Car plants and their suppliers need a floor-standing six-axis industrial robot arm that loads machines and carries parts of up to 25 kg between them. People now lift these parts all shift. The arm works among machines in air of up to 45 °C. Fitters service it with hand tools.

A control cabinet with six 400 V drives already exists. It stands apart and is joined by two cables, one for power and one for signals, with rectangular connectors of size 10 B. With the drives off, a person beside the arm must be able to free one axis at a time to release somebody who is trapped. A boot or a knee must not be able to do so by accident. Customers' grippers fit ISO 9409-1-80-6-M8.

We plan to build 150 a year.

| Need | Target or limit |
|---|---|
| Payload | 25 kg centred up to 100 mm beyond the tool flange, 20 kg up to 175 mm |
| Reach, swing axis to wrist centre | at least 1,800 mm |
| Swing about the base | at least ±150° |
| Speed | at least 130°/s for the three main axes, 200°/s for the wrist |
| Repeatability | 0.2 mm |
| End of swing | held mechanically from full speed, arm stretched and loaded |
| Base on the floor, with its sockets | within 900 × 700 mm |
| Mass without cabinet | at most 500 kg |
| Supply | three-phase 400 V, 6 kW |
| Works cost without cabinet | at most €25,000, with tooling spread over one year's output |

---

**What the stretched arm asks of the shoulder**

I set the shoulder 320 mm ahead of the swing axis and 445 mm above the floor. The upper arm is 890 mm long and the forearm 830 mm, so the wrist centre reaches 320 + 890 + 830 = 2,040 mm. The tool flange lies 198 mm beyond it. With the load 100 mm further out, the payload alone puts 25 × 9.81 × 2.018 = 495 N m on the shoulder. I estimate 1,100 N m for the links, so the shoulder must hold about 1,600 N m.

A 16 N m servo motor through a 159 to 1 cycloidal reducer gives 16 × 159 = 2,544 N m before losses. The reducer limits this to 2,000 rated and 4,000 peak. At 148°/s the motor turns at 3,920 rpm of its 4,000. Its brake holds 22 × 159 = 3,500 N m. Lifting at that speed takes 1,600 × 2.58 = 4.1 kW, or about 5.2 kW with losses. That is most of the 6 kW supply, so weight far out on the arm is expensive.

The swing axis gets the same motor and reducer. I estimate 1,600 J in the stretched arm, load and rotor at full speed, which means 480 kg m². The peak torque reaches full speed in about 0.3 s. The reducer's own bearings carry the turret. They are rated for 5,500 N m of tilting against an estimated 5,300, which is too close to show that they can spare another bearing. The moment must be worked out from weighed links, and the shoulder's peak torque cut if it is higher.

**Where the other four motors go**

The wrist motors could sit at the wrist, with no long shafts. Three of them weigh 13.2 kg. Moving them there from behind the elbow adds 13.2 × 9.81 × (0.83 + 0.27) = 142 N m to the elbow, nearly a quarter of its 600 N m rating. I put them in a row behind the elbow, where they balance part of the forearm. Three concentric shafts run forward from them, and no cable runs along the forearm.

The elbow motor could lie on the elbow axis, but outside the arm its 220 mm length would widen the sweep. It goes on the arm's inner side, 242 mm from the shoulder. A 20 mm toothed belt drives a 121 to 1 cycloidal reducer: 6.5 × 121 = 786 N m before losses, 600 rated. The payload takes 25 × 9.81 × 1.128 = 277 N m of this.

The three wrist axes have strain-wave reducers, all 80 to 1, because they are light and two of them are hollow. Axis 5 carries 25 × 9.81 × 0.298 = 73 N m from the load and about 8 from the hand, against 82 rated. Twenty kilograms at 175 mm gives the same 73. Axis 4 sees about 81 against 130. Axis 6 has 44 N m, enough for 25 kg about 180 mm off its centre.

A ratio of 100 would ease axis 5, but its 28 mm tube would then turn at 3,700 rpm. Over its 914 mm span the bare tube whirls at about 4,460 rpm, and the shaft inside it lowers that. At 80 to 1 it runs at 2,960. The innermost 10 mm shaft would whirl near 1,300 rpm between its end bearings, so a bronze bush steadies it half way.

Bevel gears turn these drives into the wrist. They sit ahead of the reducers. On axis 5, 0.3 mm of backlash at a 28 mm radius becomes 0.3 / 28 / 80 × 298 = 0.04 mm at the load.

**An arm on one side, without a pattern**

The upper arm stands beside the turret and the forearm lies in the plane of the swing axis, so the forearm folds past the arm. The price is twist: about 98 kg hangs 218 mm to the side, which makes 210 N m. A closed box carries this below 2 MPa. It tapers from 282 to 189 mm and is 100 mm deep, with skins of 8 and 5 mm and edge bars of 10 mm. At the service window, the 4,000 N m peak gives about 12 MPa. The box is sized for stiffness.

A casting would do the same with fewer welds. It would need a large pattern and core box, paid for by 150 arms, and the cost target decides against it. The arm, turret and pedestal are cut plate, bar and turned rings in S355, welded, stress-relieved and then machined at their seats. The forearm is a 101.6 × 4 mm tube. The payload bends its root with 25 × 9.81 × 0.862 = 211 N m, or 7 MPa.

I accept castings where the shape is hollow and curved: the elbow housing and wrist head in A356-T6, and the wrist carrier in ductile iron. They are sand-cast, the housing and the carrier with one core each, which asks for draft and for stock at the seats. The belt case and side housing are milled from aluminium. All covers but the turned one at the wrist are laser-cut sheet.

Motors, reducers, belts, bevel gears, bearings and seals are bought. The bolted joints from the forearm outward centre on spigots. Where a dowel clocks one of them, it enters a radial slot, so the two do not fight.

**Stopping 1,600 joules**

Polyurethane would need about 260 cm³ at each end, going by the elbow's buffers. A block 70 mm across would be 68 mm long, against 30 mm for a steel cup, which costs about 7° of swing each way. It would also throw the arm back. I use a steel cup on each side of a dog on the turret's rim. I estimate that it folds at 90 kN over 18 mm, which absorbs 1,620 J, and it is then changed. The deck holds the 38 × 50 mm post that it hits about 65 mm below the cup. The post's surface begins to yield at about 80 kN, but it bends right through only at 345 × 38 × 50² / 4 / 65 = 126 kN, so the cup folds first.

The elbow has two polyurethane buffers inside its hub for an estimated 165 J. The shoulder's buffers catch only a slow overrun or a sinking arm.

**Fourteen cables round a turning base**

The first motor fills the middle of the turret, so the cables cannot pass there. Two bands of seven stand on edge in the ring below the turret and roll through a reverse bend. The power cables bend at 38 mm, five times their 7.5 mm diameter. A quarter of the ring's collar slides out as a hatch, so the cables are changed with the turret in place. Above it, one conduit loops behind the turret to the elbow and another follows the arm.

The connector box behind the base holds the brake release. An enabling button and one of six others must be pressed together. Their caps lie 5 mm deep in wells, out of reach of a boot.

**Putting it together**

The pedestal gets its box, ring and first reducer, then the turret, harness and first motor. The upper arm is hoisted on with its reducer, and the shoulder motor follows. The elbow, forearm and wrist are built on the bench and bolted to the arm as one group. The elbow belt and the arm's covers go on last. Grease is changed every 10,000 hours through nipples and drain plugs, except in axis 4's reducer, which has neither and must be opened.

**Against the brief**

The model that follows does not yet have the changes that I ask for below, such as the grease fittings of axis 4's reducer, and the elbow's brake on its reducer's input shaft. All must be in place before it is released.

- Payload: not shown at either load centre. Axis 5 holds about 81 of its 82 N m, so it has almost no static reserve. The hand must be weighed; above 82 − 73 = 9 N m it must be lightened or get a larger reducer.
- Reach: met, 2,040 mm against 1,800.
- Swing: met, ±165° against ±150°.
- Speed: met, 148°/s and 222°/s against 130 and 200.
- Repeatability: to be tested. No joint has an encoder on its output.
- End of swing: not shown, and to be tested. A motor still driving at its peak adds 4,000 × 0.018 / 0.289 = 249 J, so the cup must be longer. Its 90 kN also brakes the turret with 26,000 N m. The arm's share tilts the shoulder's reducer, rated for 5,500, and what that survives has to be settled with its maker. The cup's force is an estimate, and a sample of each batch must be crushed.
- Base: met, 794 × 606 mm with sockets, within 900 × 700.
- Mass: met on estimate. The budget is 390 kg, and my sum of the links is 446 kg, against 500 allowed. To be weighed.
- Supply: 400 V met; 6 kW to be tested over a working cycle.
- Air at 45 °C: to be tested.
- Tool flange and cabinet connectors: met but for the signal pins, with two sockets of size 10 B and an ISO 9409-1-80-6-M8 flange, which is free once the adapter plate on it is unscrewed and the plate's pin is drawn. The signal socket has 72 pins of 10 A, but size 10 B holds only 42 of these, so a denser insert must be agreed for the cabinet's cable.
- Freeing one axis: met, as long as the cabinet's 24 V is on, but missed where the arm must be held up or lifted, for which the screw prop described below must be added, and a toe jack where the forearm is less than 150 mm above the floor. Whether the 24 V outlasts a power cut has to be asked; if not, it needs a battery. The sunk caps keep boots and knees off. A freed shoulder or elbow sinks under its own weight, so it must be propped first. A screw prop that can also lift the arm off somebody must come with the robot and be kept beside it; it isn't in the model yet. It goes under the forearm's tube. At the tube's near end, 266 mm from the elbow, the elbow's rated 600 N m would press on it with 600 / 0.266 = 2,256 N, and the stretched arm with 1,600 / 1.156 = 1,384 N. I take a prop for 5,000 N, which leaves room for friction in the reducers. Its screw reaches from 150 to 250 mm, and tubes of 100, 200, 400 and 800 mm take it to any height up to 1,750 mm. Lifting takes two people, one at the screw and one holding the buttons, and is to be tested. How hard the swing axis is to push by hand is to be tested.
- Service with hand tools: met for belts, turning cables and the grease nipples, but missed for axis 4's grease and the elbow's buffers. For these the forearm must come off, and that needs a hoist. So that greasing does not call for this, axis 4's reducer must get a nipple and a drain plug too; where its housing can be drilled, and how its hollow input is sealed so that the old grease leaves by the drain, has to be settled with its maker.
- Cost: not costed. Welded plate, plain tube and only three castings serve it.

Some weak spots remain. The shoulder has no mechanical stop for full speed. It must get one, with its energy and seat worked out. The forearm must come off to change an elbow buffer, so the elbow hub must get an opening beside each. The elbow's brake sits in its motor, so a broken belt lets the forearm drop, which I count as a miss. The brake must move to the reducer's input shaft, if need be under a deeper cover, and a sensor there must make it fall in when the belt breaks. Only 30 mm are free between that shaft's end screw and the cover. The brake's size and seat, its cable's way into the arm and how the cabinet reads the sensor have to be worked out. The life of the rolling cables is still to be tested.

design.py (build123d, millimetres) builds the pieces and their assembly, and ends with product, the parts list, where each made piece names the folder of its shop programs. Its other words: bodies: what moves as one, the first standing still; joins: how the copies of a body hold; joints: a tree, each at 0 in the pose drawn; couples: gears, screws, belts and cables; cables: drawn only; order: each copy with the way it comes from, and how far; show: about six seconds of the product at work; stands: false if it is held, hung or bolted down; mounted: what a wall, door or bench holds; in_place: wound, tied or threaded where it sits; yearly: how many are made in a year; spec: the ratings, loads, sizes and flows of such a product; drives: what moves each axis; tools: tool points with their payload; unit: two parts of one bought reducer or screw. Part 1 of 6:

FILE: design.py
import math
from collections import namedtuple

from build123d import *


# ---------------------------------------------------------------- axes and pose
SHOULDER_X, SHOULDER_Z = 320, 445  # axis 2, ahead of axis 1 and above the floor
ARM_L, FOREARM_L = 890, 830  # axis 2 to axis 3, axis 3 to the wrist centre
HEAD_X = 100  # axis 5 to the upper cross shaft
SWING, LEAN, DROP, ROLL, BEND, TWIST = 3, 39.5, 26, 8, 104, -45
SWING_RANGE, ELBOW_RANGE, SWING_OVERRUN, ELBOW_OVERRUN = 165, (-2, 208), 1, 2

# From the shoulder on, a link's x runs along it and its z across, toward the side of the upper arm.
BASE = Rot(0, 0, SWING)
SHOULDER = Pos(SHOULDER_X, 0, SHOULDER_Z) * Rot(90, 0, 0)
ARM = SHOULDER * Rot(0, 0, 90 + LEAN)
ARM_END = ARM * Pos(ARM_L, 0, 0)
ELBOW = ARM_END * Rot(0, 0, -90 - LEAN - DROP)
FOREARM = ELBOW * Rot(-ROLL, 0, 0)
WRIST = FOREARM * Pos(FOREARM_L, 0, 0)
HAND = WRIST * Rot(0, 0, BEND)
HEAD = HAND * Pos(HEAD_X, 0, 0)
TOOL = HEAD * Rot(TWIST, 0, 0)
FLIP, AHEAD, BEHIND, UPRIGHT = Rot(180, 0, 0), Rot(0, 90, 0), Rot(0, -90, 0), Rot(-90, 0, 0)  # a piece's z along -z, +x, -x, +y
ASTERN = AHEAD * FLIP  # along -x, with its keyway where AHEAD has it

# ---------------------------------------------------------------- holes and fits
PITCH = {3: 0.5, 4: 0.7, 5: 0.8, 6: 1, 8: 1.25, 10: 1.5}  # ISO 261 coarse
CLEAR = {3: 3.4, 4: 4.5, 5: 5.5, 6: 6.6, 8: 9, 10: 11}  # ISO 273 medium
SINK = {4: 8, 5: 10, 6: 11, 8: 15, 10: 18}  # DIN 974 counterbores
LEAD = 0.5  # lead-in chamfer of seats, spigots and shaft ends
PLAY, WIDE_PLAY = 0.03, 0.15  # comes off a shaft or spigot that slides into its seat, and off one over 100 across that centres no gear
TIGHT, SEAT_TIGHT, CUP_TIGHT = 0.01, 0.015, 0.025  # a bearing's shaft is k5 and its seat M7; a drawn cup's is N7, and so is the aluminium sleeve's
WARM_TIGHT, FLOAT_PLAY = 0.03, 0.02  # an N7 seat in aluminium that the motors warm; a G7 seat, in which the ring slides
DOWEL_D, DOWEL_L, DOWEL_DEPTH = 6, 16, 9
# Beside a close spigot or another dowel, a dowel enters a slot of its own width that points at it, and is so much longer
DowelSlot, DOWEL_SLOT_PLAY = namedtuple("DowelSlot", "face at angle d depth through", defaults=(True,)), 1
# Each joint has two reamed holes, one on each link. A gauge lines them up, and the controller keeps that angle as the axis's reference.
GAUGE_D, GAUGE_DEPTH = 6, 10
NIPPLE_THREAD, NIPPLE_L, NIPPLE_AF, NIPPLE_HEX, NIPPLE_HEAD, NIPPLE_H, PLUG_THREAD_L = 6, 5.5, 7, 3, 6.5, 10.5, 6  # DIN 71412 A
SEAL_SQUEEZE, LIP_SQUEEZE = 0.15, 0.6  # of the section of a reducer's main seal, and of a lip
UP, DOWN = (Align.CENTER, Align.CENTER, Align.MIN), (Align.CENTER, Align.CENTER, Align.MAX)
Holes = namedtuple("Holes", "kind face points d depth through sink", defaults=(False, None))
Key = namedtuple("Key", "w h length shaft_depth hub_depth")  # DIN 6885 A
KEY_3, KEY_5, KEY_8 = Key(3, 3, 8, 1.8, 1.4), Key(5, 5, 20, 3, 2.3), Key(8, 7, 20, 4, 3.3)
KEY_8_LOW, KEY_14_LOW = Key(8, 5, 12, 3.1, 2), Key(14, 6, 16, 4, 2.1)  # DIN 6885-3, the low form for tubes
Bearing = namedtuple("Bearing", "name bore d w")  # ISO 15, all with two seals and C3 clearance
B6000, B6005 = Bearing("6000", 10, 26, 8), Bearing("6005", 25, 47, 12)
B6909 = Bearing("6909", 45, 68, 12)
B3005 = Bearing("3005", 25, 47, 16)  # two rows in angular contact: it bears the overhung pull of the arm's belt alone
NEEDLE_BEARING_BORE = 10  # shaft diameter, inside the needles
NEEDLE_BEARING_OD = 14  # outside diameter, once pressed in
NEEDLE_BEARING_L = 10  # width
NEEDLE_BEARING_NEEDLE = 1.5  # needle diameter
NEEDLE_BEARING_N = 18  # needles
NEEDLE_BEARING_WALL = 0.5  # cup wall
NEEDLE = Bearing("HK1010", NEEDLE_BEARING_BORE, NEEDLE_BEARING_OD, NEEDLE_BEARING_L)
BIG_NEEDLE, RACE = Bearing("HK3016-2RS", 30, 37, 16), Bearing("LR25x30x16.5", 25, 30, 16.5)  # a sealed drawn cup and its inner ring
BIG_CUP_WALL, BIG_CUP_SEAL = 1, 2
O_RING_CORD, GROOVE_W, GROOVE_DEPTH = 3, 4, 2.3  # ISO 3601 face seal
SPRING_W, SPRING_T, SPRING_H, SPRING_PLAY, SPRING_BITE, SPRING_WAVES = 2.1, 0.3, 1.4, 0.4, 0.1, 3  # a wave washer behind a sliding ring, 3.2 high when free
Seal = namedtuple("Seal", "shaft d w")  # DIN 3760 A
ELBOW_SEAL, HEAD_SEAL, GENERATOR_SEAL, SEAL_OVER = Seal(40, 52, 7), Seal(12, 32, 7), Seal(12, 22, 5), 0.3
MOTOR_SEAL = Seal(25, 40, 7)  # keeps the reducer's grease out of a big motor and its brake
Buffer = namedtuple("Buffer", "d h screw stud")  # polyurethane on a steel plate; changed after a hit at speed
ARM_BUFFER, ELBOW_BUFFER, BUFFER_PLATE = Buffer(50, 40, 10, 16), Buffer(30, 40, 8, 10), 2.5


def pressed(bearing):
    """The bore that takes an outer ring."""
    return bearing.d - {NEEDLE: CUP_TIGHT, BIG_NEEDLE: CUP_TIGHT, B6909: WARM_TIGHT, B6005: CUP_TIGHT}.get(bearing, SEAT_TIGHT)


def sliding(bearing):
    """The bore in which an outer ring can follow its shaft."""
    return bearing.d + FLOAT_PLAY


def polar(r, angle, centre=(0, 0)):
    return (centre[0] + r * math.cos(math.radians(angle)), centre[1] + r * math.sin(math.radians(angle)))


def bolt_circle(d, count, first=0, centre=(0, 0)):
    return [polar(d / 2, first + 360 * k / count, centre) for k in range(count)]


def four(x, y, centre=(0, 0)):
    return [(centre[0] + i * x, centre[1] + j * y) for i, j in ((1, 1), (-1, 1), (-1, -1), (1, -1))]


def top(z):
    return Plane.XY.offset(z)


def under(z):
    return Plane((0, 0, z), x_dir=(1, 0, 0), z_dir=(0, 0, -1))


def facing(normal, distance, across):
    """The face with this outward normal, so far from the origin."""
    return Plane(Vector(normal) * distance, x_dir=across, z_dir=normal)


def radial(r, angle, z):
    """The plane that touches a cylinder about z there."""
    return Plane((*polar(r, angle), z), x_dir=(0, 0, 1), z_dir=(*polar(1, angle), 0))


def plain(face, points, d, depth, through=True):
    return Holes("drill", face, points, d, depth, through)


def clear(face, points, screw, depth, sunk=0):
    return Holes("drill", face, points, CLEAR[screw], depth, True, (SINK[screw], sunk) if sunk else None)


def tapped(face, points, screw, depth, through=False):
    return Holes("tap", face, points, screw, depth, through)


def reamed(face, points, d, depth, through=True):
    return Holes("ream", face, points, d, depth, through)


def gauge_hole(face, at=(0, 0)):
    return reamed(face, [at], GAUGE_D, GAUGE_DEPTH, False)


def dowel_hole(face, at):
    return reamed(face, [at], DOWEL_D, DOWEL_DEPTH, False)


def seat(face, d, depth, through=False, at=(0, 0)):
    """An H7 bore with a lead-in."""
    return Holes("seat", face, [at], d, depth, through)


def recess(face, d, depth, through=False, at=(0, 0)):
    return Holes("recess", face, [at], d, depth, through)


# ---------------------------------------------------------------- bought drives
# Servo motors with IEC 60072 flanges FF165, FF130 and FF100, and keyed shafts.
Motor = namedtuple("Motor", "side length corner spigot pcd screw hole flange shaft journal reach key stator grams")
BIG_MOTOR = Motor(160, 270, 34, 130, 165, 10, 12, 14, 24, 25, 50, KEY_8, 134, 17000)
ARM_MOTOR = Motor(126, 220, 24, 110, 130, 8, 10, 11, 24, 30, 50, KEY_8, 104, 8500)
WRIST_MOTOR = Motor(100, 182, 14, 80, 100, 6, 7, 8, 14, 15, 30, KEY_5, 78, 4400)
MOTOR_SPIGOT_H, MOTOR_CORNERS, MOTOR_SEAM = 3.5, 1.3, 1  # the corners of the flange are turned to so many times its side
MOTOR_SHIELDS, MOTOR_SOCKETS = (0.2, 0.78), 0.89  # seams and sockets, as parts of the length
MOTOR_STACK, MOTOR_BRAKE, MOTOR_RESOLVER = (0.2, 0.52), (0.63, 0.76), (0.88, 0.94)
MOTOR_BEARINGS, MOTOR_BEARING_W = (0.03, 0.79), 0.055
SOCKET_D, SOCKET_H, SOCKET_BASE, SOCKET_BASE_H, SOCKET_PITCH = 23, 12, 28, 6, 34  # M23 x 1
HOOD_W, HOOD_L, HOOD_H, HOOD_R, HOOD_SOCKETS = 124, 70, 25, 10, (27, 50)  # a big motor's connector housing
PLUG_D, PLUG_L, PLUG_TAIL_D, PLUG_TAIL_L = 28, 26, 20, 14

# Two-stage cycloidal reducers, measured down from the carrier's face
Cycloid = namedtuple("Cycloid", "d body carrier length flange_top flange_low case_pcd carrier_pcd screw o_ring grease_pcd grease_at stand ratio grams")
BIG_CYCLOID = Cycloid(270, 230, 210, 112, 44, 68, 250, 170, 10, 135, 184, 15, 14, 159, 31000)
ELBOW_CYCLOID = Cycloid(192, 156, 138, 72, 32, 50, 174, 114, 8, 95, 114, 105, -1, 121, 9500)
GREASE_WAY = 4  # two ways through each carrier, between its screws: inlet and drain. At the elbow they lie on either side of the belt
WAY_RING, WAY_CORD, WAY_RECESS = 6, 1.5, (9.2, 1.15)  # there each has an O-ring of its own
CYCLOID_SCREWS, CYCLOID_PILOT, CYCLOID_STEP, CYCLOID_WALL = 12, 3, 6, 5
INPUT_GEAR_D, INPUT_GEAR_SOCKET, INPUT_GEAR_WEB, END_THREAD_L = 40, 28, 12, 18  # an end screw M8 holds it on its shaft

# Strain wave units with their own crossed roller bearing, measured from the seat of the flange
Wave = namedtuple("Wave", "d flange pcd screw body depth out_z out_d out_pcd out_count out_screw shaft bore ratio grams")
WAVE_4 = Wave(175, 14, 158, 6, 140, 40, 30, 118, 88, 12, 6, 58, 46, 80, 7400)
WAVE_5 = Wave(115, 9, 102, 4, 90, 27.5, 21, 76, 57, 12, 4, 31, 14, 80, 2050)  # at 80 to 1 the inner tube stays under three quarters of its whirling speed
WAVE_6 = Wave(95, 8, 84, 3, 74, 25.5, 19, 62, 40, 8, 4, 14, 0, 80, 1350)
WAVE_SCREWS, WAVE_PILOT, WAVE_4_SOCKET = 12, 3, 9
WAVE_4_SET_AT = -WAVE_4.depth - WAVE_4_SOCKET / 2
WAVE_6_NIPPLE = radial(WAVE_6.d / 2, 225, WAVE_6.flange / 2)  # greases the flange's bearing
OUTPUT_DOWEL_D, OUTPUT_DOWEL_L, OUTPUT_DOWEL_ANGLE = 4, 12, 180 / WAVE_6.out_count  # clocks the tool flange
OUTPUT_DOWEL_AT = [polar(WAVE_6.out_pcd / 2, OUTPUT_DOWEL_ANGLE)]

# Mitre gears, measured from the apex of the pitch cone
Bevel = namedtuple("Bevel", "module teeth face bore hub nose front back key set_screw set_at")
BIG_BEVEL = Bevel(2, 28, 9, 25, 38, 31, 23, 38, KEY_8_LOW, 4, 34)
SMALL_BEVEL = Bevel(1.5, 18, 5.5, 10, 20, 14, 9.5, 21, KEY_3, 3, 17.7)
BEVEL_BACKLASH, BEVEL_NOSE_L = 0.15, 1

# HTD belts and pulleys (ISO 13050)
Belt = namedtuple("Belt", "pitch teeth centres w land tooth back")  # teeth of each pulley; land, tooth and back from the pitch line
ARM_BELT = Belt(8, 28, 648, 20, 0.7, 4, 1.5)
CASE_BELT = Belt(5, 40, 110, 15, 0.6, 2.6, 1.2)
HAND_BELT = Belt(5, 20, HEAD_X, 9, 0.6, 2.6, 1.2)
Pulley = namedtuple("Pulley", "belt bore hub key set_screw rims nose", defaults=(2, 0))  # with one rim, it slides into its belt from the side
ARM_PULLEY = Pulley(ARM_BELT, ARM_MOTOR.shaft, 44, KEY_8, 4)  # nine diameters apart, so each has both rims
MOTOR_PULLEY = Pulley(CASE_BELT, WRIST_MOTOR.shaft, 30, KEY_5, 4, 1)
PULLEY_4 = Pulley(CASE_BELT, B6909.bore, 58, KEY_8_LOW, 0)
PULLEY_5 = Pulley(CASE_BELT, RACE.bore, 38, KEY_8_LOW, 4, 2, 2)
HAND_PULLEY = Pulley(HAND_BELT, B6000.bore, 22, KEY_3, 3)
PULLEY_HUB_L, PULLEY_RIM, PULLEY_RIM_H, PULLEY_SIDE_PLAY = 8, 1.5, 2, 1
SET_SCREW_L = 4


def pulley_length(belt):
    return PULLEY_HUB_L + belt.w + 2 * (PULLEY_RIM + PULLEY_SIDE_PLAY)


def belt_middle(belt):
    """From the end of a pulley's hub."""
    return (pulley_length(belt) + PULLEY_HUB_L) / 2


def grease_ports(c):
    return bolt_circle(c.grease_pcd, 2, c.grease_at)


# ---------------------------------------------------------------- base
FLOOR_X, FLOOR_Y, FLOOR_T, FLOOR_R, FLOOR_WINDOW = 620, 600, 30, 15, 450
ANCHORS, ANCHOR_D, FLOOR_DOWELS, FLOOR_DOWEL_D = four(282, 270), 22, four(235, 273), 12  # M20 anchors
FLOOR_HOLES_AHEAD, FLOOR_HOLE_D = [(290, side * 216) for side in (1, -1)], 14
RAIL_L, RAIL_W, RAIL_T, RAIL_Y = 330, 20, 8, 268
DRUM_D, DRUM_T, DRUM_H = 470, 8, 87
DRUM_GAP, DRUM_GAP_AT = 20, 147  # degrees left open for the harness, behind the guard
DECK_D, DECK_T, DECK_FACING = 606, 20, 2
DECK_WINDOWS, DECK_WINDOW_D = [polar(182, angle) for angle in (15, 165)], 76
DECK_BAY_R, DECK_BAY_W, DECK_BAY_ANGLE, DECK_BAY_PITCH = 266, 32, 46, 60  # lighten the rim, except at the stop
# Fourteen screened cables are laced into two bands of seven. Each band stands on edge on a liner, between the collar and the turret's drum, in a reverse bend
# of five diameters that rolls along as axis 1 turns. The signal band's bend lies inside the other, and stays short of it through the whole range
Band = namedtuple("Band", "d lane outer inner bend_at")  # lane: to the left of the middle, on the way to the turret
POWER_BAND, SIGNAL_BAND = Band(7.5, 3.6, 220, 144, -77), Band(6, -3.6, 213, 151, -69)
BAND_ROWS, BAND_PITCH, BAND_W, BAND_PACK = range(-3, 4), 7.7, 54, 15
LAID_BEND_R = 30  # where the bands lie still, each cable turns by itself, at four diameters or more
LINER_D, LINER_BORE, LINER_T = 447, 276, 2
COMB_AT, COMB_R, COMB_X, COMB_Y, COMB_H = 115, 196, 28, (-10, 24), 58  # a clamp grips both bands at each end of the ring
COMB_TOP_SCREWS, COMB_BACK_SCREWS, COMB_THREAD_L = [(side * 7, 16) for side in (1, -1)], (25, 47), 12
RISER_SLOT, RISER_SLOT_X = (92, 20, 6), -68  # through deck and liner, behind the clamp: length, width, corners
DECK_Z = FLOOR_T + DRUM_H
RING_Z = DECK_Z + DECK_T
RING_BORE, RING_T = 448, 15
COLLAR_D, COLLAR_H, COLLAR_SINK = 498, 45, 11
COLLAR_SCREWS = bolt_circle((COLLAR_D + RING_BORE) / 2, 12, 12)  # through ring and collar into the deck
# A quarter of the collar slides out from under the turret, and opens the harness's room. It carries the fixed clamp
HATCH_ANGLES, HATCH_PLAY, HATCH_PAD, HATCH_NOTCH, HATCH_NOTCH_Y = (35, 125), 0.3, 34, 20, 240
CAM_OUT, CAM_T, CAM_SCREW_R, CAM_SCREW_IN = 300, 15, 285, 5
LONG_CAM, SHORT_CAM = (-91, 50, 266), (127.5, 29, 252)  # start, angle and inner radius: a work zone on the outer track, and overtravel on the inner one
SPARE_CAM_HOLES = [polar(290, angle) for angle in (-133, -94)]
BLOCK_X, BLOCK_Y, BLOCK_R, BLOCK_CHAMFER, BLOCK_SCREWS = 38, 50, 295, 6, [(-4, -13), (-4, 13)]
# The end stop of axis 1 is a post, welded to the floor plate and, from below, into a notch of the deck. It bends at 130 kN
BLOCK_AT, BLOCK_H, BLOCK_PLAY = 203, 190, 0.5
GAUGE_BLOCK_AT, GAUGE_BLOCK_H, GAUGE_BLOCK_SINK, SWING_GAUGE_R = -23, 25, 9, 298  # the dog passes over it
GUARD_T, GUARD_H, GUARD_TOP, GUARD_LOW, GUARD_FOOT, GUARD_X, GUARD_BEND_R, GUARD_STRAIGHT = 4, 215, 336, 480, 52, -315, 5, 20
GUARD_SCREWS, BOND_SCREW = [(32, y) for y in (-215, -160, 160, 215)], [(20, 175)]  # the last earths the floor plate
GUARD_NOTCH_X, GUARD_NOTCH_Y = 13, (-150, -76)  # the foot clears the stop post
DRIP_T, DRIP_X, DRIP_Y, DRIP_CUT_R = 2, (-258, 145), (146, 255), 243
DRIP_SCREWS = [(-243, 205), (-205, 243)]
BOX_X, BOX_Y, BOX_WALL, BOX_R, BOX_L = 140, 180, 4, 8, 98  # a length of hollow section, low enough for the arm's stop lug to pass over it
BOX_T, BOX_LEDGE, BOX_GASKET_W, BOX_GASKET_T, BOX_GASKET_FITTED = 3, 2, 6, 3, 2  # floor and lid; the floor is welded tight all round
BOX_MIDDLE, BOX_DEPTH = BOX_T + BOX_L / 2, BOX_T + BOX_L + BOX_GASKET_FITTED
BOX_AT = (175, 135)  # its back and its middle, on the guard
BOX_SCREWS, EARTH_STUD = four(36, 35, (BOX_MIDDLE, 30)), [(BOX_MIDDLE, 60)]
LID_POSTS, POST_AF, LID_STUD = four(54, 79), 8, (-40, 40)  # the lid is earthed at a stud of its own
HEAVY_L, HEAVY_W, HEAVY_H, HEAVY_CUT, HEAVY_HOLES, HEAVY_PITCH = 93, 43, 29, (65, 35, 5), (41.5, 16), 70  # heavy connector, size 10 B
OUTLET_W, OUTLET_L, OUTLET_H, OUTLET_R, OUTLET_CUT, OUTLET_AT = 44, 70, 14, 4, (18, 60, 5), (62, -46.5)  # the harness's gland
OUTLET_SCREWS = [(-16, 0), (16, 0)]
LUG_D, LUG_L, EARTH_LUG_T, CONTACT_WASHER, EARTH_NUT_H = 11, 18, 1, (11, 6.4, 0.7), 5.2  # every earth joint is masked bare, and has a toothed washer
BOARD_X, BOARD_Y, BOARD_T, BOARD_POST_H, BOARD_AT = 72, 120, 1.6, 10, (16, -6)
BOARD_SCREWS = [(i * (BOARD_X / 2 - 5), j * (BOARD_Y / 2 - 5)) for i in (1, -1) for j in (1, 0, -1)]
BOARD_ROWS, BUTTON_PLUG_X, BRAKE_PLUG_X, INLET_AT, ENABLE_AT = [12 - 12 * k for k in range(6)], -20, 20, (0, 53), (20, 24)  # its headers
BUTTONS, BUTTON_HOLE = [(-36, 60 - 24 * k) for k in range(6)] + [(16, 70)], 16.2  # brakes 1 to 6, and the enabling button
PUSH_THREAD, PUSH_THREAD_L, PUSH_HEAD, PUSH_HEAD_H, PUSH_L, PUSH_NUT_H = 16, 15, 18, 2, 26, 3  # sealed panel button
PUSH_CAP, PUSH_RAISE, PUSH_TRAVEL, PUSH_WELL, PUSH_TAB, PUSH_TAB_PITCH = 12, 3, 2.5, -6, (0.5, 2.8, 7), 8
SHROUD_T, SHROUD_WELL, SHROUD_RELIEF = 10, 20, 8  # each cap lies 5 deep in a well of its own, where only a fingertip reaches it


def cam_screws(cam, turned=0):
    return [polar(CAM_SCREW_R, turned + a) for a in (CAM_SCREW_IN, cam[1] - CAM_SCREW_IN)]


def shifted(points, x=0, y=0, angle=0):
    """Points moved by x and y, then turned about the origin."""
    return [tuple(Vector(u + x, v + y).rotate(Axis.Z, angle))[:2] for u, v in points]


FLOOR_HOLES = [
    plain(top(FLOOR_T), ANCHORS, ANCHOR_D, FLOOR_T),
    plain(top(FLOOR_T), FLOOR_HOLES_AHEAD, FLOOR_HOLE_D, FLOOR_T),
    reamed(top(FLOOR_T), FLOOR_DOWELS, FLOOR_DOWEL_D, FLOOR_T),
    tapped(top(FLOOR_T), shifted(GUARD_SCREWS + BOND_SCREW, GUARD_X) + [(x, side * y) for x, y in DRIP_SCREWS for side in (1, -1)], 6, 13),
]
DECK_HOLES = [
    recess(top(DECK_T), BIG_CYCLOID.d + 4, DECK_FACING),
    seat(top(DECK_T - DECK_FACING), BIG_CYCLOID.body, DECK_T - DECK_FACING, True),
    tapped(top(DECK_T - DECK_FACING), bolt_circle(BIG_CYCLOID.case_pcd, CYCLOID_SCREWS), BIG_CYCLOID.screw, DECK_T - DECK_FACING, True),
    tapped(top(DECK_T), COLLAR_SCREWS, 8, DECK_T, True),
]
RING_HOLES = [
    clear(top(RING_T), COLLAR_SCREWS, 8, RING_T),
    tapped(top(RING_T), [p for cam in (LONG_CAM, SHORT_CAM) for p in cam_screws(cam, cam[0])], 6, RING_T, True),
    tapped(top(RING_T), shifted(BLOCK_SCREWS, BLOCK_R, 0, GAUGE_BLOCK_AT) + SPARE_CAM_HOLES, 8, RING_T, True),
]
COLLAR_HOLES, HATCH_HOLES = ([clear(top(COLLAR_H), points, 8, COLLAR_H, COLLAR_SINK)] for points in (COLLAR_SCREWS[4:] + COLLAR_SCREWS[:1], COLLAR_SCREWS[1:4]))
HATCH_HOLES.append(clear(radial(HATCH_NOTCH_Y, COMB_AT, LINER_T - RING_T), [(z, 0) for z in COMB_BACK_SCREWS], 5, HATCH_NOTCH_Y - COMB_R - COMB_Y[1]))
COMB_HOLES = [Holes("drill", top(COMB_H), COMB_TOP_SCREWS, 5, COMB_THREAD_L), Holes("drill", radial(COMB_Y[1], 90, 0), [(z, 0) for z in COMB_BACK_SCREWS], 5, COMB_THREAD_L)]
LONG_CAM_HOLES, SHORT_CAM_HOLES = ([clear(top(CAM_T), cam_screws(cam), 6, CAM_T)] for cam in (LONG_CAM, SHORT_CAM))
BLOCK_HOLES = [tapped(top(BLOCK_H), BLOCK_SCREWS, 10, 20)]
GAUGE_BLOCK_HOLES = [clear(top(GAUGE_BLOCK_H), BLOCK_SCREWS, 8, GAUGE_BLOCK_H, GAUGE_BLOCK_SINK), gauge_hole(top(GAUGE_BLOCK_H), (SWING_GAUGE_R - BLOCK_R, 0))]
GUARD_BACK, BOX_ON_GUARD = facing((-1, 0, 0), 0, (0, -1, 0)), (-BOX_AT[0], BOX_AT[1] - FLOOR_T)
THROUGH_GUARD = [(BOX_SCREWS, CLEAR[5]), (EARTH_STUD, CLEAR[6]), (shifted(OUTLET_SCREWS, *OUTLET_AT), CLEAR[5])]  # in the box's front wall too
GUARD_HOLES = [
    clear(top(GUARD_T), GUARD_SCREWS + BOND_SCREW, 6, GUARD_T),
    *[plain(GUARD_BACK, shifted(points, *BOX_ON_GUARD), d, GUARD_T) for points, d in THROUGH_GUARD],
]
GUARD_OUTLET = shifted([OUTLET_AT], *BOX_ON_GUARD)[0]
DRIP_HOLES = [clear(top(DRIP_T), DRIP_SCREWS, 6, DRIP_T)]
BOX_FRONT, BOX_REAR = facing((1, 0, 0), BOX_X / 2, (0, 0, 1)), facing((-1, 0, 0), BOX_X / 2, (0, 0, 1))
HEAVY_PLACES = [(BOX_MIDDLE, side * HEAVY_PITCH / 2) for side in (-1, 1)]  # power, then signals
BOX_CUTS = [(BOX_FRONT, (OUTLET_AT[0], -OUTLET_AT[1]), OUTLET_CUT), *[(BOX_REAR, at, HEAVY_CUT) for at in HEAVY_PLACES]]
BOX_HOLES = [
    *[plain(BOX_FRONT, [(depth, -height) for depth, height in points], d, BOX_WALL) for points, d in THROUGH_GUARD],
    clear(BOX_REAR, [p for at in HEAVY_PLACES for p in four(*HEAVY_HOLES, at)], 4, BOX_WALL),
]
LID_HOLES = [clear(top(BOX_T), LID_POSTS, 4, BOX_T), clear(top(BOX_T), [LID_STUD], 6, BOX_T)]
BOX_FLOOR_HOLES = LID_HOLES[:1] + [clear(top(BOX_T), shifted(BOARD_SCREWS, *BOARD_AT), 3, BOX_T), plain(top(BOX_T), BUTTONS, BUTTON_HOLE, BOX_T)]
SHROUD_HOLES = [plain(top(SHROUD_T), holes.points, d, SHROUD_T) for holes, d in zip(BOX_FLOOR_HOLES, (CLEAR[4], SHROUD_RELIEF, SHROUD_WELL))]

# ---------------------------------------------------------------- turret
DISC_D, DISC_T, CARRIER_SINK = 456, 25, 11
CARRIER_1_Z = RING_Z - DECK_FACING + BIG_CYCLOID.flange_low
DISC_Z = CARRIER_1_Z - CYCLOID_PILOT
DISC_TOP = DISC_Z + DISC_T
MOTOR_WALL = DISC_T - CYCLOID_PILOT  # between a big motor and its reducer
# It is slung from eye bolts in the first and the last of these and in the cheek's head; folded, its centre of mass lies in the middle of the three.
TRANSPORT_HOLES, SLING_AT, SLING_Z, SLING_DEPTH = [(-42, -170), (62, -170), (-108, 166)], 255, 14, 19
CLAMPING_HOLES, ARM_GAUGE_R, CHEEK_GAUGE_AT, HUB_GAUGE_AT = [polar(135, angle) for angle in (105, 140, 182)], 138, 165, -105  # behind the shoulder hub
HARNESS_DRUM_D, HARNESS_DRUM_T, HARNESS_DRUM_H, HARNESS_DRUM_BORE, HARNESS_DRUM_RIM = 280, 3, 58, 236, 6  # hangs under the disc
HARNESS_DRUM = [
    (HARNESS_DRUM_D / 2 - HARNESS_DRUM_T, 0, LEAD), (HARNESS_DRUM_D / 2, 0, 1), (HARNESS_DRUM_D / 2, HARNESS_DRUM_H, LEAD), (HARNESS_DRUM_BORE / 2, HARNESS_DRUM_H, LEAD),
    (HARNESS_DRUM_BORE / 2, HARNESS_DRUM_H - HARNESS_DRUM_RIM), (HARNESS_DRUM_D / 2 - HARNESS_DRUM_T, HARNESS_DRUM_H - HARNESS_DRUM_RIM),
]
HARNESS_DRUM_SCREWS = bolt_circle(254, 6, 30)
HARNESS_DRUM_HOLES = [clear(top(HARNESS_DRUM_H), HARNESS_DRUM_SCREWS, 5, HARNESS_DRUM_RIM)]
# A steel cup on each flank of the dog folds at about 90 kN over 18. It takes the 1600 J that the stretched arm, its load and its rotor have at full speed, and is then changed.
CRUSH_D, CRUSH_BORE, CRUSH_L, CRUSH_FLOOR, CRUSH_R, CRUSH_Z = 26, 20, 30, 2.5, 289, 14
CRUSH_CUP = [(CLEAR[6] / 2, 0), (CRUSH_D / 2, 0), (CRUSH_D / 2, CRUSH_L, LEAD), (CRUSH_BORE / 2, CRUSH_L), (CRUSH_BORE / 2, CRUSH_FLOOR), (CLEAR[6] / 2, CRUSH_FLOOR)]
# The dog reaches over the collar. Its flanks lean so that each cup meets the ring block flat, and its root spreads inside the block's way
DOG_AT, DOG_H, DOG_STEP, DOG_STEP_X, DOG_ROOT, DOG_NECK, DOG_SHOULDER, DOG_NECK_R = BLOCK_AT - 180, 60, 20, 253, 16, 272, 20, 3
DOG_LEAN, DOG_OFFSET = 180 - SWING_RANGE - SWING_OVERRUN, BLOCK_Y / 2 + CRUSH_L
DOG_FACES = [Plane((*shifted([(CRUSH_R, side * DOG_OFFSET)], angle=-side * DOG_LEAN)[0], CRUSH_Z),
                   x_dir=(0, 0, 1), z_dir=(*polar(1, -side * (90 + DOG_LEAN)), 0)) for side in (1, -1)]
DOG_HOLES = [*[tapped(face, [(0, 0)], 6, 9) for face in DOG_FACES], reamed(top(DOG_H), [(SWING_GAUGE_R, 0)], GAUGE_D, DOG_H)]
CHEEK_IN, CHEEK_T, CHEEK_HEAD_R, CHEEK_POCKET_D = 95, 55, 120, 212
CHEEK_REAR, CHEEK_TOE, CHEEK_REAR_H, CHEEK_SLOPE = -140, 165, 108, 23
CHEEK_EYE, CHEEK_EYE_D, CHEEK_CORNER_R = (2, 305), 118, 12
CHEEK_OUT = CHEEK_IN + CHEEK_T
REAR_WALL_T, REAR_WALL_L, REAR_WALL_H, REAR_WALL_CUT, REAR_WALL_X = 20, 170, 102, 15, -134
FRONT_WALL_T, FRONT_WALL_L, FRONT_WALL_H, FRONT_WALL_LAND, FRONT_WALL_TOE, FRONT_WALL_X = 20, 215, 212, 70, 25, 112
BRACKET_X, BRACKET_Y, BRACKET_LEG, BRACKET_H, BRACKET_R = (-10, 138), (190, 228), (28, 154), 70, 12  # in the arm's directions
BUFFER_Z, REAR_BUFFER_X, FRONT_BUFFER_Y = 44, 113, 178
SWITCH_X, SWITCH_Z, SWITCH_W, SWITCH_H, SWITCH_T = 210.5, 223, 30, 62, 18
SWITCH_NOSE_D, SWITCH_NOSE_L, SWITCH_TRACKS = 6.5, 54.5, 12  # a shielded sensor for each track, 1.5 over the cams, half its range, and a diameter clear of the collar
SWITCH_SCREWS = [(-9, SWITCH_H - 7), (9, SWITCH_H - 7)]
Junction = namedtuple("Junction", "x y h lugs inlets glands")  # inlets: clamped in its floor; glands: face, place, cable
CONDUIT_D, ARM_CONDUIT_D, POWER_D, SIGNAL_D, SENSOR_D = 54, 40, 12, 9, 5
GLAND_WALL, GLAND_H, JUNCTION_WALL, JUNCTION_R, LUG_W, LUG_T = 5, 18, 3, 5, 18, 6
TURRET_BOX_AT, TURRET_BOX_SIZE = (8, 164), (140, 70, 130)  # behind the first motor
RISER_X, RISER_Y = 36, 150  # the turret's harness clamp hangs under its box
DISC_WINDOW, DISC_WINDOW_AT = (74, 50, 6), (-23, 165)  # under that box too: the harness is drawn in and out through it, with its clamps on
INLET_X = RISER_X - COMB_X / 2 - LAID_BEND_R - BAND_ROWS[-1] * BAND_PITCH
TURRET_BOX = Junction(*TURRET_BOX_SIZE, [(-52, 45), (52, -45)], [(INLET_X - TURRET_BOX_AT[0], RISER_Y - TURRET_BOX_AT[1])], [
    (top(TURRET_BOX_SIZE[2]), (-37, 0), CONDUIT_D),
    (facing((1, 0, 0), TURRET_BOX_SIZE[0] / 2, (0, 1, 0)), (0, 46), ARM_CONDUIT_D),
    *[(top(TURRET_BOX_SIZE[2]), (x, 22), d) for x, d in ((36, POWER_D), (2, SIGNAL_D))],
    *[(facing((0, 1, 0), TURRET_BOX_SIZE[1] / 2, (-1, 0, 0)), at, d) for at, d in
      (((-15, 95), POWER_D), ((-45, 95), SIGNAL_D), ((15, 60), POWER_D), ((-15, 60), SIGNAL_D), ((-45, 30), SENSOR_D))],
])
TERMINAL_WALL = facing((-1, 0, 0), TURRET_BOX.x / 2, (0, -1, 0))
TERMINAL_AT, TERMINAL_BLOCK = (13, 54), (34, 14, 115)  # the harness ends under it
TERMINAL_HOLES = plain(TERMINAL_WALL, shifted([(-11, 0), (11, 0)], *TERMINAL_AT), 4, 10)


def motor_holes(face, motor, depth, through=True, at=(0, 0)):
    return tapped(face, bolt_circle(motor.pcd, 4, 45, at), motor.screw, depth, through)


def drive_wall(z):
    """A big motor's seat at z, with the screws of its reducer's carrier sunk below it, and the grease ports beside it."""
    return [
        seat(top(z), BIG_MOTOR.spigot, MOTOR_WALL, True),
        clear(top(z), bolt_circle(BIG_CYCLOID.carrier_pcd, CYCLOID_SCREWS), BIG_CYCLOID.screw, MOTOR_WALL, CARRIER_SINK),
        motor_holes(top(z), BIG_MOTOR, MOTOR_WALL),
        seat(under(0), BIG_CYCLOID.carrier, CYCLOID_PILOT),
        tapped(top(z), grease_ports(BIG_CYCLOID), NIPPLE_THREAD, MOTOR_WALL, True),
    ]


DISC_HOLES = drive_wall(DISC_T) + [
    tapped(top(DISC_T), TRANSPORT_HOLES, 10, DISC_T, True),
    tapped(top(DISC_T), shifted(TURRET_BOX.lugs, *TURRET_BOX_AT), 6, 13),
    tapped(under(0), HARNESS_DRUM_SCREWS, 5, 12),
    clear(top(DISC_T), shifted(COMB_TOP_SCREWS, RISER_X, RISER_Y), 5, DISC_T, 6),
]
# The cheek lies on its outer face, with the shoulder axis at its origin and its y downward.
CHEEK_HOLES = [recess(top(CHEEK_T), CHEEK_POCKET_D, CHEEK_T - DISC_T)] + drive_wall(DISC_T) + [
    plain(top(CHEEK_T), CLAMPING_HOLES, 9, CHEEK_T),
    tapped(under(0), shifted(SWITCH_SCREWS, SWITCH_X - SHOULDER_X, SWITCH_Z - SHOULDER_Z), 4, 10),
    reamed(top(CHEEK_T), [polar(ARM_GAUGE_R, CHEEK_GAUGE_AT)], GAUGE_D, CHEEK_T),
    tapped(radial(CHEEK_HEAD_R, SLING_AT, SLING_Z), [(0, 0)], 10, SLING_DEPTH),
]
REAR_BUFFER_FACE = Plane((REAR_BUFFER_X, BRACKET_Y[0], BUFFER_Z), x_dir=(1, 0, 0), z_dir=(0, -1, 0))
FRONT_BUFFER_FACE = Plane((BRACKET_X[0], FRONT_BUFFER_Y, BUFFER_Z), x_dir=(0, 1, 0), z_dir=(-1, 0, 0))
BRACKET_HOLES = [tapped(face, [(0, 0)], ARM_BUFFER.screw, ARM_BUFFER.stud + 2) for face in (REAR_BUFFER_FACE, FRONT_BUFFER_FACE)]

# ---------------------------------------------------------------- upper arm
CARRIER_2_Z = CHEEK_OUT - CYCLOID_PILOT
ARM_OUT, HUB_WALL, COVER_T = 268, 10, 3
SHOULDER_HUB_D, SHOULDER_HUB_IN, SHOULDER_SEAT = 294, 166, CARRIER_2_Z + BIG_CYCLOID.flange_top
ELBOW_HUB_D, ELBOW_HUB_IN, ELBOW_WEB_T, ELBOW_LAND_D = 250, 150, 19, 152  # outside its land the web is as thin as the wall
BOSS_Z = 120  # the elbow housing's face for its reducer
CARRIER_3_Z = BOSS_Z + ELBOW_CYCLOID.flange_low
ELBOW_WEB = CARRIER_3_Z + ELBOW_WEB_T
ARM_HALF, ARM_TAPER, EDGE_T, EDGE_W = 141, 3, 10, 100  # half the width at the shoulder axis
EDGE_MITRES = (60, 46)
INNER_SKIN_Z, INNER_SKIN_T, OUTER_SKIN_Z, OUTER_SKIN_T = 172, 8, 258, 5
MOTOR_3_X = ARM_L - ARM_BELT.centres
MOTOR_PLATE_X, MOTOR_PLATE_Y, MOTOR_PLATE_T, MOTOR_PLATE_R, MOTOR_SLOT = 136, 190, 10, 10, 8
MOTOR_PLATE_SCREWS, PULLEY_WINDOW = four(45, 80), 96
MOTOR_FACING, MOTOR_FACING_DEPTH = (148, 196, 12), 1  # milled on the welded arm with the elbow's seats, so that the two pulleys are parallel
MOTOR_3_Z = INNER_SKIN_Z + MOTOR_FACING_DEPTH - MOTOR_PLATE_T
SERVICE_D, SERVICE_WINDOW, SERVICE_PCD, GASKET_T, GASKET_FITTED = 162, 130, 148, 1, 0.85
NOTCH_W, NOTCH_R, NOTCH_DEPTH = 92, 10, 24  # lets the belt into the elbow hub
TAB_W, TAB_L, TAB_ANGLE, TAB_BEND_R, TAB_X = 124, 18, 12, 3, -127
STOP_LUG_R, STOP_LUG_H, STOP_LUG_ANGLES, STOP_LUG_CORNER_R = 190, 50, (-96, -76), 12
MARK_W, MARK_T, MARK_Z, MARK_ANGLE = 26, 10, 229, -6
HOIST_AT, HOIST_OUT, HOIST_TOP, HOIST_T, HOIST_Z = -130, 155, 24, 40, 218  # a block between elbow hub and edge bar takes an eye bolt when the arm is hoisted on
HOIST_HOLES = [tapped(facing((0, 1, 0), HOIST_TOP, (-1, 0, 0)), [(15 - HOIST_OUT, HOIST_T / 2)], 10, SLING_DEPTH)]
# The stops of axis 3 lie inside the elbow hub: a lug under three of the reducer's screws, and a holder with a buffer at each end
# Half squeezed, a buffer takes the 165 J of forearm and load at full speed. One hardened dowel, good for 70 kN, leads its 20 kN through the reducer's flange into the housing;
# the reducer's body centres the lug and the spigot the reducer, so a second dowel would only bind.
ELBOW_LUG_AT, ELBOW_LUG_HALF, ELBOW_LUG_R, ELBOW_LUG_H, ELBOW_LUG_SINK = 60, 51, 112, 38, (14, 18)  # the half angle counts to the middle of a buffer that it meets
ELBOW_LUG_SCREWS = [polar(ELBOW_CYCLOID.case_pcd / 2, k * 360 / CYCLOID_SCREWS) for k in (-1, 0, 1)]
LUG_DOWEL_D, LUG_DOWEL_L, LUG_DOWEL_AT = 10, 50, 180 / CYCLOID_SCREWS  # half way between two screws
LUG_DOWEL_DEPTH = (LUG_DOWEL_L - ELBOW_CYCLOID.flange_low + ELBOW_CYCLOID.flange_top) / 2
ELBOW_LUG_HOLES = [
    Holes("drill", top(ELBOW_LUG_H), ELBOW_LUG_SCREWS, CLEAR[ELBOW_CYCLOID.screw], ELBOW_LUG_H, True, ELBOW_LUG_SINK),
    reamed(under(0), [polar(ELBOW_CYCLOID.case_pcd / 2, -LUG_DOWEL_AT)], LUG_DOWEL_D, LUG_DOWEL_DEPTH + 1, False),  # blind, as in the housing, so that the dowel is shut in
]
CASE_3_DOWEL = polar(ELBOW_CYCLOID.case_pcd / 2, ELBOW_LUG_AT + LUG_DOWEL_AT)
HOLDER_IN, HOLDER_H, ELBOW_BUFFER_R, ELBOW_BUFFER_Z = 80, 30, 96, 14.5
HOLDER_AT = 90 - LEAN - DROP + ELBOW_LUG_AT + sum(ELBOW_RANGE) / 2
HOLDER_HALF = 180 - ELBOW_LUG_HALF - ELBOW_OVERRUN - (ELBOW_RANGE[1] - ELBOW_RANGE[0]) / 2  # likewise
HOLDER_FACES, ELBOW_LUG_FACES = ([Plane((*shifted([(ELBOW_BUFFER_R, -side * ELBOW_BUFFER.h / 2)], angle=side * half)[0], ELBOW_BUFFER_Z),
                                        x_dir=(0, 0, 1), z_dir=(*polar(1, side * (90 + half)), 0)) for side in (1, -1)] for half in (HOLDER_HALF, ELBOW_LUG_HALF))
HOLDER_HOLES = [tapped(face, [(0, 0)], ELBOW_BUFFER.screw, ELBOW_BUFFER.stud + 2) for face in HOLDER_FACES]
CLAMP_L, CLAMP_W, CLAMP_H, CLAMP_SCREWS = 76, 30, 54, [(0, -30), (0, 30)]
POST_AT, POST_L, POST_W, POST_T, POST_FOOT, POST_BEND_R = (355, 60), 394, 60, 8, 60, 12  # carries the conduit outside the sweep of the wrist motors and their leads
POST_SCREWS = [(x, -44) for x in (-17, 17)]
POST_FACE = Plane((0, 0, CLAMP_L / 2 + 3 - POST_L), x_dir=(1, 0, 0), z_dir=(0, 1, 0))
POST_HOLES = [clear(top(0), POST_SCREWS, 8, POST_T), tapped(POST_FACE, CLAMP_SCREWS, 6, POST_T, True)]
ARM_BELT_Z = ELBOW_WEB + 2 + belt_middle(ARM_BELT) - PULLEY_HUB_L
PULLEY_3_Z = ARM_BELT_Z + belt_middle(ARM_BELT)  # the hub of the elbow's pulley points outward
PULLEY_SHAFT_Z = CARRIER_3_Z - INPUT_GEAR_SOCKET
SPACER_L = ARM_BELT_Z - belt_middle(ARM_BELT) - MOTOR_3_Z  # an end screw draws the motor's pulley against this, and this against the shaft's shoulder
SPACER = [(ARM_MOTOR.shaft / 2 + 0.1, 0), (ARM_MOTOR.journal / 2, 0), (ARM_MOTOR.journal / 2, SPACER_L, LEAD), (ARM_MOTOR.shaft / 2 + 0.1, SPACER_L, LEAD)]
END_WASHER = (30, 8.4, 6)  # thick enough to bridge the bore of a pulley


def rim_screws(hub_d):
    return bolt_circle(hub_d - HUB_WALL, 4, 45)


SHOULDER_HUB_H, ELBOW_HUB_H = ARM_OUT - SHOULDER_HUB_IN, ARM_OUT - ELBOW_HUB_IN
# Turned pieces are lists of radius, height and, where there is one, chamfer.
SHOULDER_HUB = [
    (BIG_CYCLOID.body / 2, 0, 1), (SHOULDER_HUB_D / 2, 0, 1), (SHOULDER_HUB_D / 2, SHOULDER_HUB_H, LEAD),
    (SHOULDER_HUB_D / 2 - HUB_WALL, SHOULDER_HUB_H, LEAD), (SHOULDER_HUB_D / 2 - HUB_WALL, SHOULDER_SEAT - SHOULDER_HUB_IN),
    (BIG_CYCLOID.body / 2, SHOULDER_SEAT - SHOULDER_HUB_IN, 1),
]
SHOULDER_HUB_HOLES = [
    tapped(under(0), bolt_circle(BIG_CYCLOID.case_pcd, CYCLOID_SCREWS), BIG_CYCLOID.screw, SHOULDER_SEAT - SHOULDER_HUB_IN, True),
    tapped(top(SHOULDER_HUB_H), rim_screws(SHOULDER_HUB_D), 5, 11),
    gauge_hole(under(0), polar(ARM_GAUGE_R, HUB_GAUGE_AT)),  # lines up with the cheek's when the arm is upright
]
BEARING_LIP = 3  # the shoulder behind an outer ring
ELBOW_HUB = [(r, z - ELBOW_HUB_IN, *c) for r, z, *c in [
    (B3005.d / 2 - BEARING_LIP, CARRIER_3_Z + B3005.w), (pressed(B3005) / 2, CARRIER_3_Z + B3005.w), (pressed(B3005) / 2, CARRIER_3_Z, LEAD),
    (ELBOW_CYCLOID.carrier / 2, CARRIER_3_Z), (ELBOW_CYCLOID.carrier / 2, CARRIER_3_Z - CYCLOID_PILOT, LEAD),
    (ELBOW_HUB_D / 2 - HUB_WALL, CARRIER_3_Z - CYCLOID_PILOT), (ELBOW_HUB_D / 2 - HUB_WALL, ELBOW_HUB_IN, 1),
    (ELBOW_HUB_D / 2, ELBOW_HUB_IN, 1), (ELBOW_HUB_D / 2, ARM_OUT, LEAD), (ELBOW_HUB_D / 2 - HUB_WALL, ARM_OUT, LEAD),
    (ELBOW_HUB_D / 2 - HUB_WALL, ELBOW_WEB), (B3005.d / 2 - BEARING_LIP, ELBOW_WEB, LEAD),
]]
RELIEF_Z, RELIEF_FLOOR = (z - ELBOW_HUB_IN for z in (CARRIER_3_Z - CYCLOID_PILOT, ELBOW_WEB - HUB_WALL))
ELBOW_HUB_HOLES = [
    clear(top(ELBOW_WEB - ELBOW_HUB_IN), bolt_circle(ELBOW_CYCLOID.carrier_pcd, CYCLOID_SCREWS), ELBOW_CYCLOID.screw, ELBOW_WEB_T, 9),
    tapped(top(ELBOW_HUB_H), rim_screws(ELBOW_HUB_D), 5, 11),
    tapped(top(ELBOW_WEB - ELBOW_HUB_IN), grease_ports(ELBOW_CYCLOID), NIPPLE_THREAD, ELBOW_WEB_T, True),
    plain(top(ELBOW_WEB - ELBOW_HUB_IN), bolt_circle(2 * ELBOW_BUFFER_R, 3), 9, HUB_WALL),  # for clamping on the mill
]
NOTCH_Z = ELBOW_WEB + 1 - ELBOW_HUB_IN

INNER_SKIN_HOLES = [
    tapped(top(INNER_SKIN_T), shifted(MOTOR_PLATE_SCREWS, MOTOR_3_X), 8, INNER_SKIN_T, True),
    tapped(top(INNER_SKIN_T), shifted(POST_SCREWS, *POST_AT), 8, INNER_SKIN_T, True),
]
SERVICE_SCREWS = bolt_circle(SERVICE_PCD, 4, 45)
OUTER_SKIN_HOLES = [tapped(top(OUTER_SKIN_T), shifted(SERVICE_SCREWS, MOTOR_3_X), 5, OUTER_SKIN_T, True)]
MOTOR_PLATE_HOLES = [seat(top(MOTOR_PLATE_T), ARM_MOTOR.spigot, MOTOR_PLATE_T, True), motor_holes(top(MOTOR_PLATE_T), ARM_MOTOR, MOTOR_PLATE_T)]
MARK_HOLES = [reamed(top(MARK_T), [(0, 0)], GAUGE_D, MARK_T)]
PULLEY_SHAFT_L, PULLEY_SHAFT_COLLAR = PULLEY_3_Z - 0.5 - PULLEY_SHAFT_Z, 30
PULLEY_SHAFT = [(r, z - PULLEY_SHAFT_Z, *c) for r, z, *c in [
    (0, PULLEY_SHAFT_Z), ((ARM_MOTOR.shaft - PLAY) / 2, PULLEY_SHAFT_Z, LEAD), ((ARM_MOTOR.shaft - PLAY) / 2, CARRIER_3_Z - 1),
    ((B3005.bore + TIGHT) / 2, CARRIER_3_Z), ((B3005.bore + TIGHT) / 2, CARRIER_3_Z + B3005.w), (PULLEY_SHAFT_COLLAR / 2, CARRIER_3_Z + B3005.w),
    (PULLEY_SHAFT_COLLAR / 2, PULLEY_3_Z - pulley_length(ARM_BELT)), ((ARM_MOTOR.shaft - PLAY) / 2, PULLEY_3_Z - pulley_length(ARM_BELT)),
    ((ARM_MOTOR.shaft - PLAY) / 2, PULLEY_SHAFT_Z + PULLEY_SHAFT_L, LEAD), (0, PULLEY_SHAFT_Z + PULLEY_SHAFT_L),
]]
PULLEY_SHAFT_HOLES = [tapped(end, [(0, 0)], 8, END_THREAD_L) for end in (top(PULLEY_SHAFT_L), under(0))]
PULLEY_SHAFT_KEYS = [(KEY_8, ARM_MOTOR.shaft, z) for z in (14, PULLEY_SHAFT_L - 16)]  # key, shaft, middle

# ---------------------------------------------------------------- elbow
# The housing stands upright: x along the forearm, y away from the upper arm. Rows: x, half width, half height, fullness.
HOUSING_REAR, NOSE_X, HOUSING_FLANGE_T, DRAFT = -97, 205, 23, 2
HOUSING_ROWS = [(-85, 67, 101, 6), (-10, 70, 103, 5.5), (65, 74, 101, 4.2), (135, 83, 93, 2.6), (NOSE_X + 10, 89, 89, 2)]
HOUSING_ROOM = [(-75, 58, 92, 7), (-10, 62, 95, 6.2), (65, 66, 93, 4.5), (110, 70, 86, 3), (155, 67, 68, 2)]  # fuller than the outside, so that the wall is even round the corners
HOUSING_FLANGE = [(0, 73.5, -6), (98, 70, -6), (110, 63, 6), (135, 42, 7)]  # height, half width, and how far its back is set in from the joint face
BOSS_D, BOSS_CORE, REAR_PILOT, STOCK, CAST_R = 194, 142, 96, 4, 5
PAD_L, PAD_W, PAD_X, PAD_Y = 160, 44, 35, 88  # carries the junction box
GAUGE_POST_Y, GAUGE_POST_D, GAUGE_POST_H, GAUGE_POST_PIN, GAUGE_POST_PIN_L = -85, 20, 38, 10, 12  # stands on the boss, as high as the hub's zero mark
GAUGE_POST = [(0, -GAUGE_POST_PIN_L), ((GAUGE_POST_PIN + WARM_TIGHT) / 2, -GAUGE_POST_PIN_L, LEAD), ((GAUGE_POST_PIN + WARM_TIGHT) / 2, 0),
              (GAUGE_POST_D / 2, 0, LEAD), (GAUGE_POST_D / 2, GAUGE_POST_H, 1), (0, GAUGE_POST_H)]
GAUGE_POST_HOLES = [gauge_hole(top(GAUGE_POST_H))]
NOSE_GAUGE_X = 172
PLATE_SCREWS = [(z, y) for z in (61.5, -61.5) for y in (-70, 0, 70)]
ELBOW_BOX_SIZE = (110, 120, 60)
ELBOW_BOX = Junction(*ELBOW_BOX_SIZE, [(-65, 0), (65, 0)], [], [
    *[(top(ELBOW_BOX_SIZE[2]), at, d) for at, d in (((-22, -26), CONDUIT_D), ((-27, 32), ARM_CONDUIT_D))],  # along axis 3, so that they twist and keep their length
    *[(facing((-1, 0, 0), ELBOW_BOX_SIZE[0] / 2, (0, -1, 0)), at, d) for y in (44, -20, -44) for at, d in (((y, 44), POWER_D), ((y, 20), SIGNAL_D))],
])
HOUSING_FRONT, HOUSING_BACK = facing((1, 0, 0), NOSE_X, (0, 1, 0)), facing((-1, 0, 0), -HOUSING_REAR, (0, 1, 0))
HOUSING_BOSS, HOUSING_PAD = facing((0, -1, 0), BOSS_Z, (1, 0, 0)), facing((0, 1, 0), PAD_Y, (1, 0, 0))
BOSS_SEAT = ELBOW_CYCLOID.body + WIDE_PLAY  # with room for the reducer to find its dowel
HOUSING_HOLES = [
    seat(HOUSING_FRONT, WAVE_4.body, WAVE_4.depth + 1),
    tapped(HOUSING_FRONT, bolt_circle(WAVE_4.pcd, WAVE_SCREWS), WAVE_4.screw, 18),
    seat(HOUSING_BACK, REAR_PILOT, HOUSING_ROOM[0][0] - HOUSING_REAR, True),
    tapped(HOUSING_BACK, PLATE_SCREWS, 8, 19),
    seat(HOUSING_BOSS, BOSS_SEAT, ELBOW_CYCLOID.length - ELBOW_CYCLOID.flange_low + 1),
    tapped(HOUSING_BOSS, bolt_circle(ELBOW_CYCLOID.case_pcd, CYCLOID_SCREWS), ELBOW_CYCLOID.screw, 24),
    reamed(HOUSING_BOSS, [CASE_3_DOWEL], LUG_DOWEL_D, LUG_DOWEL_DEPTH + 1, False),
    tapped(HOUSING_PAD, shifted(ELBOW_BOX.lugs, PAD_X), 5, 12),
    gauge_hole(HOUSING_PAD, (NOSE_GAUGE_X, 0)),
    reamed(top(BOSS_D / 2), [(0, GAUGE_POST_Y)], GAUGE_POST_PIN, GAUGE_POST_PIN_L + 2, False),
    plain(HOUSING_BACK, four(24, 121), 9, HOUSING_FLANGE_T),  # for clamping on the mill
]
# Bearing plate and belt case have their z toward the motors, and the row of motors along y.
CASE_X, CASE_Y, CASE_R, CASE_WALL, CASE_ROOM, CASE_STEP_Y = 108, 328, 12, 15, 85, 51
PLATE_T, PLATE_X, PLATE_Y, PLATE_R, PLATE_END_R, PLATE_SPIGOT_H = 13, 146, 180, 9, 10, 8
CASE_AT = HOUSING_REAR - PLATE_T
MOTOR_SEATS = {4: (CASE_BELT.centres, 46), 5: (-CASE_BELT.centres, 70), 6: (0, 104)}  # y and height
# Motors 4 and 5 go in nearer to the middle, and are drawn out to tension their belts; screws M5 in their holes of 7 leave them this take-up each way
BELT_TAKE_UP, BELT_SLACKEN, SLIDE_PLAY, SLIDE_WASHER = 1, 4, 0.2, (10, 5.3, 1)
SLIDE_SCREW_X = polar(WRIST_MOTOR.pcd / 2, 45)[0]
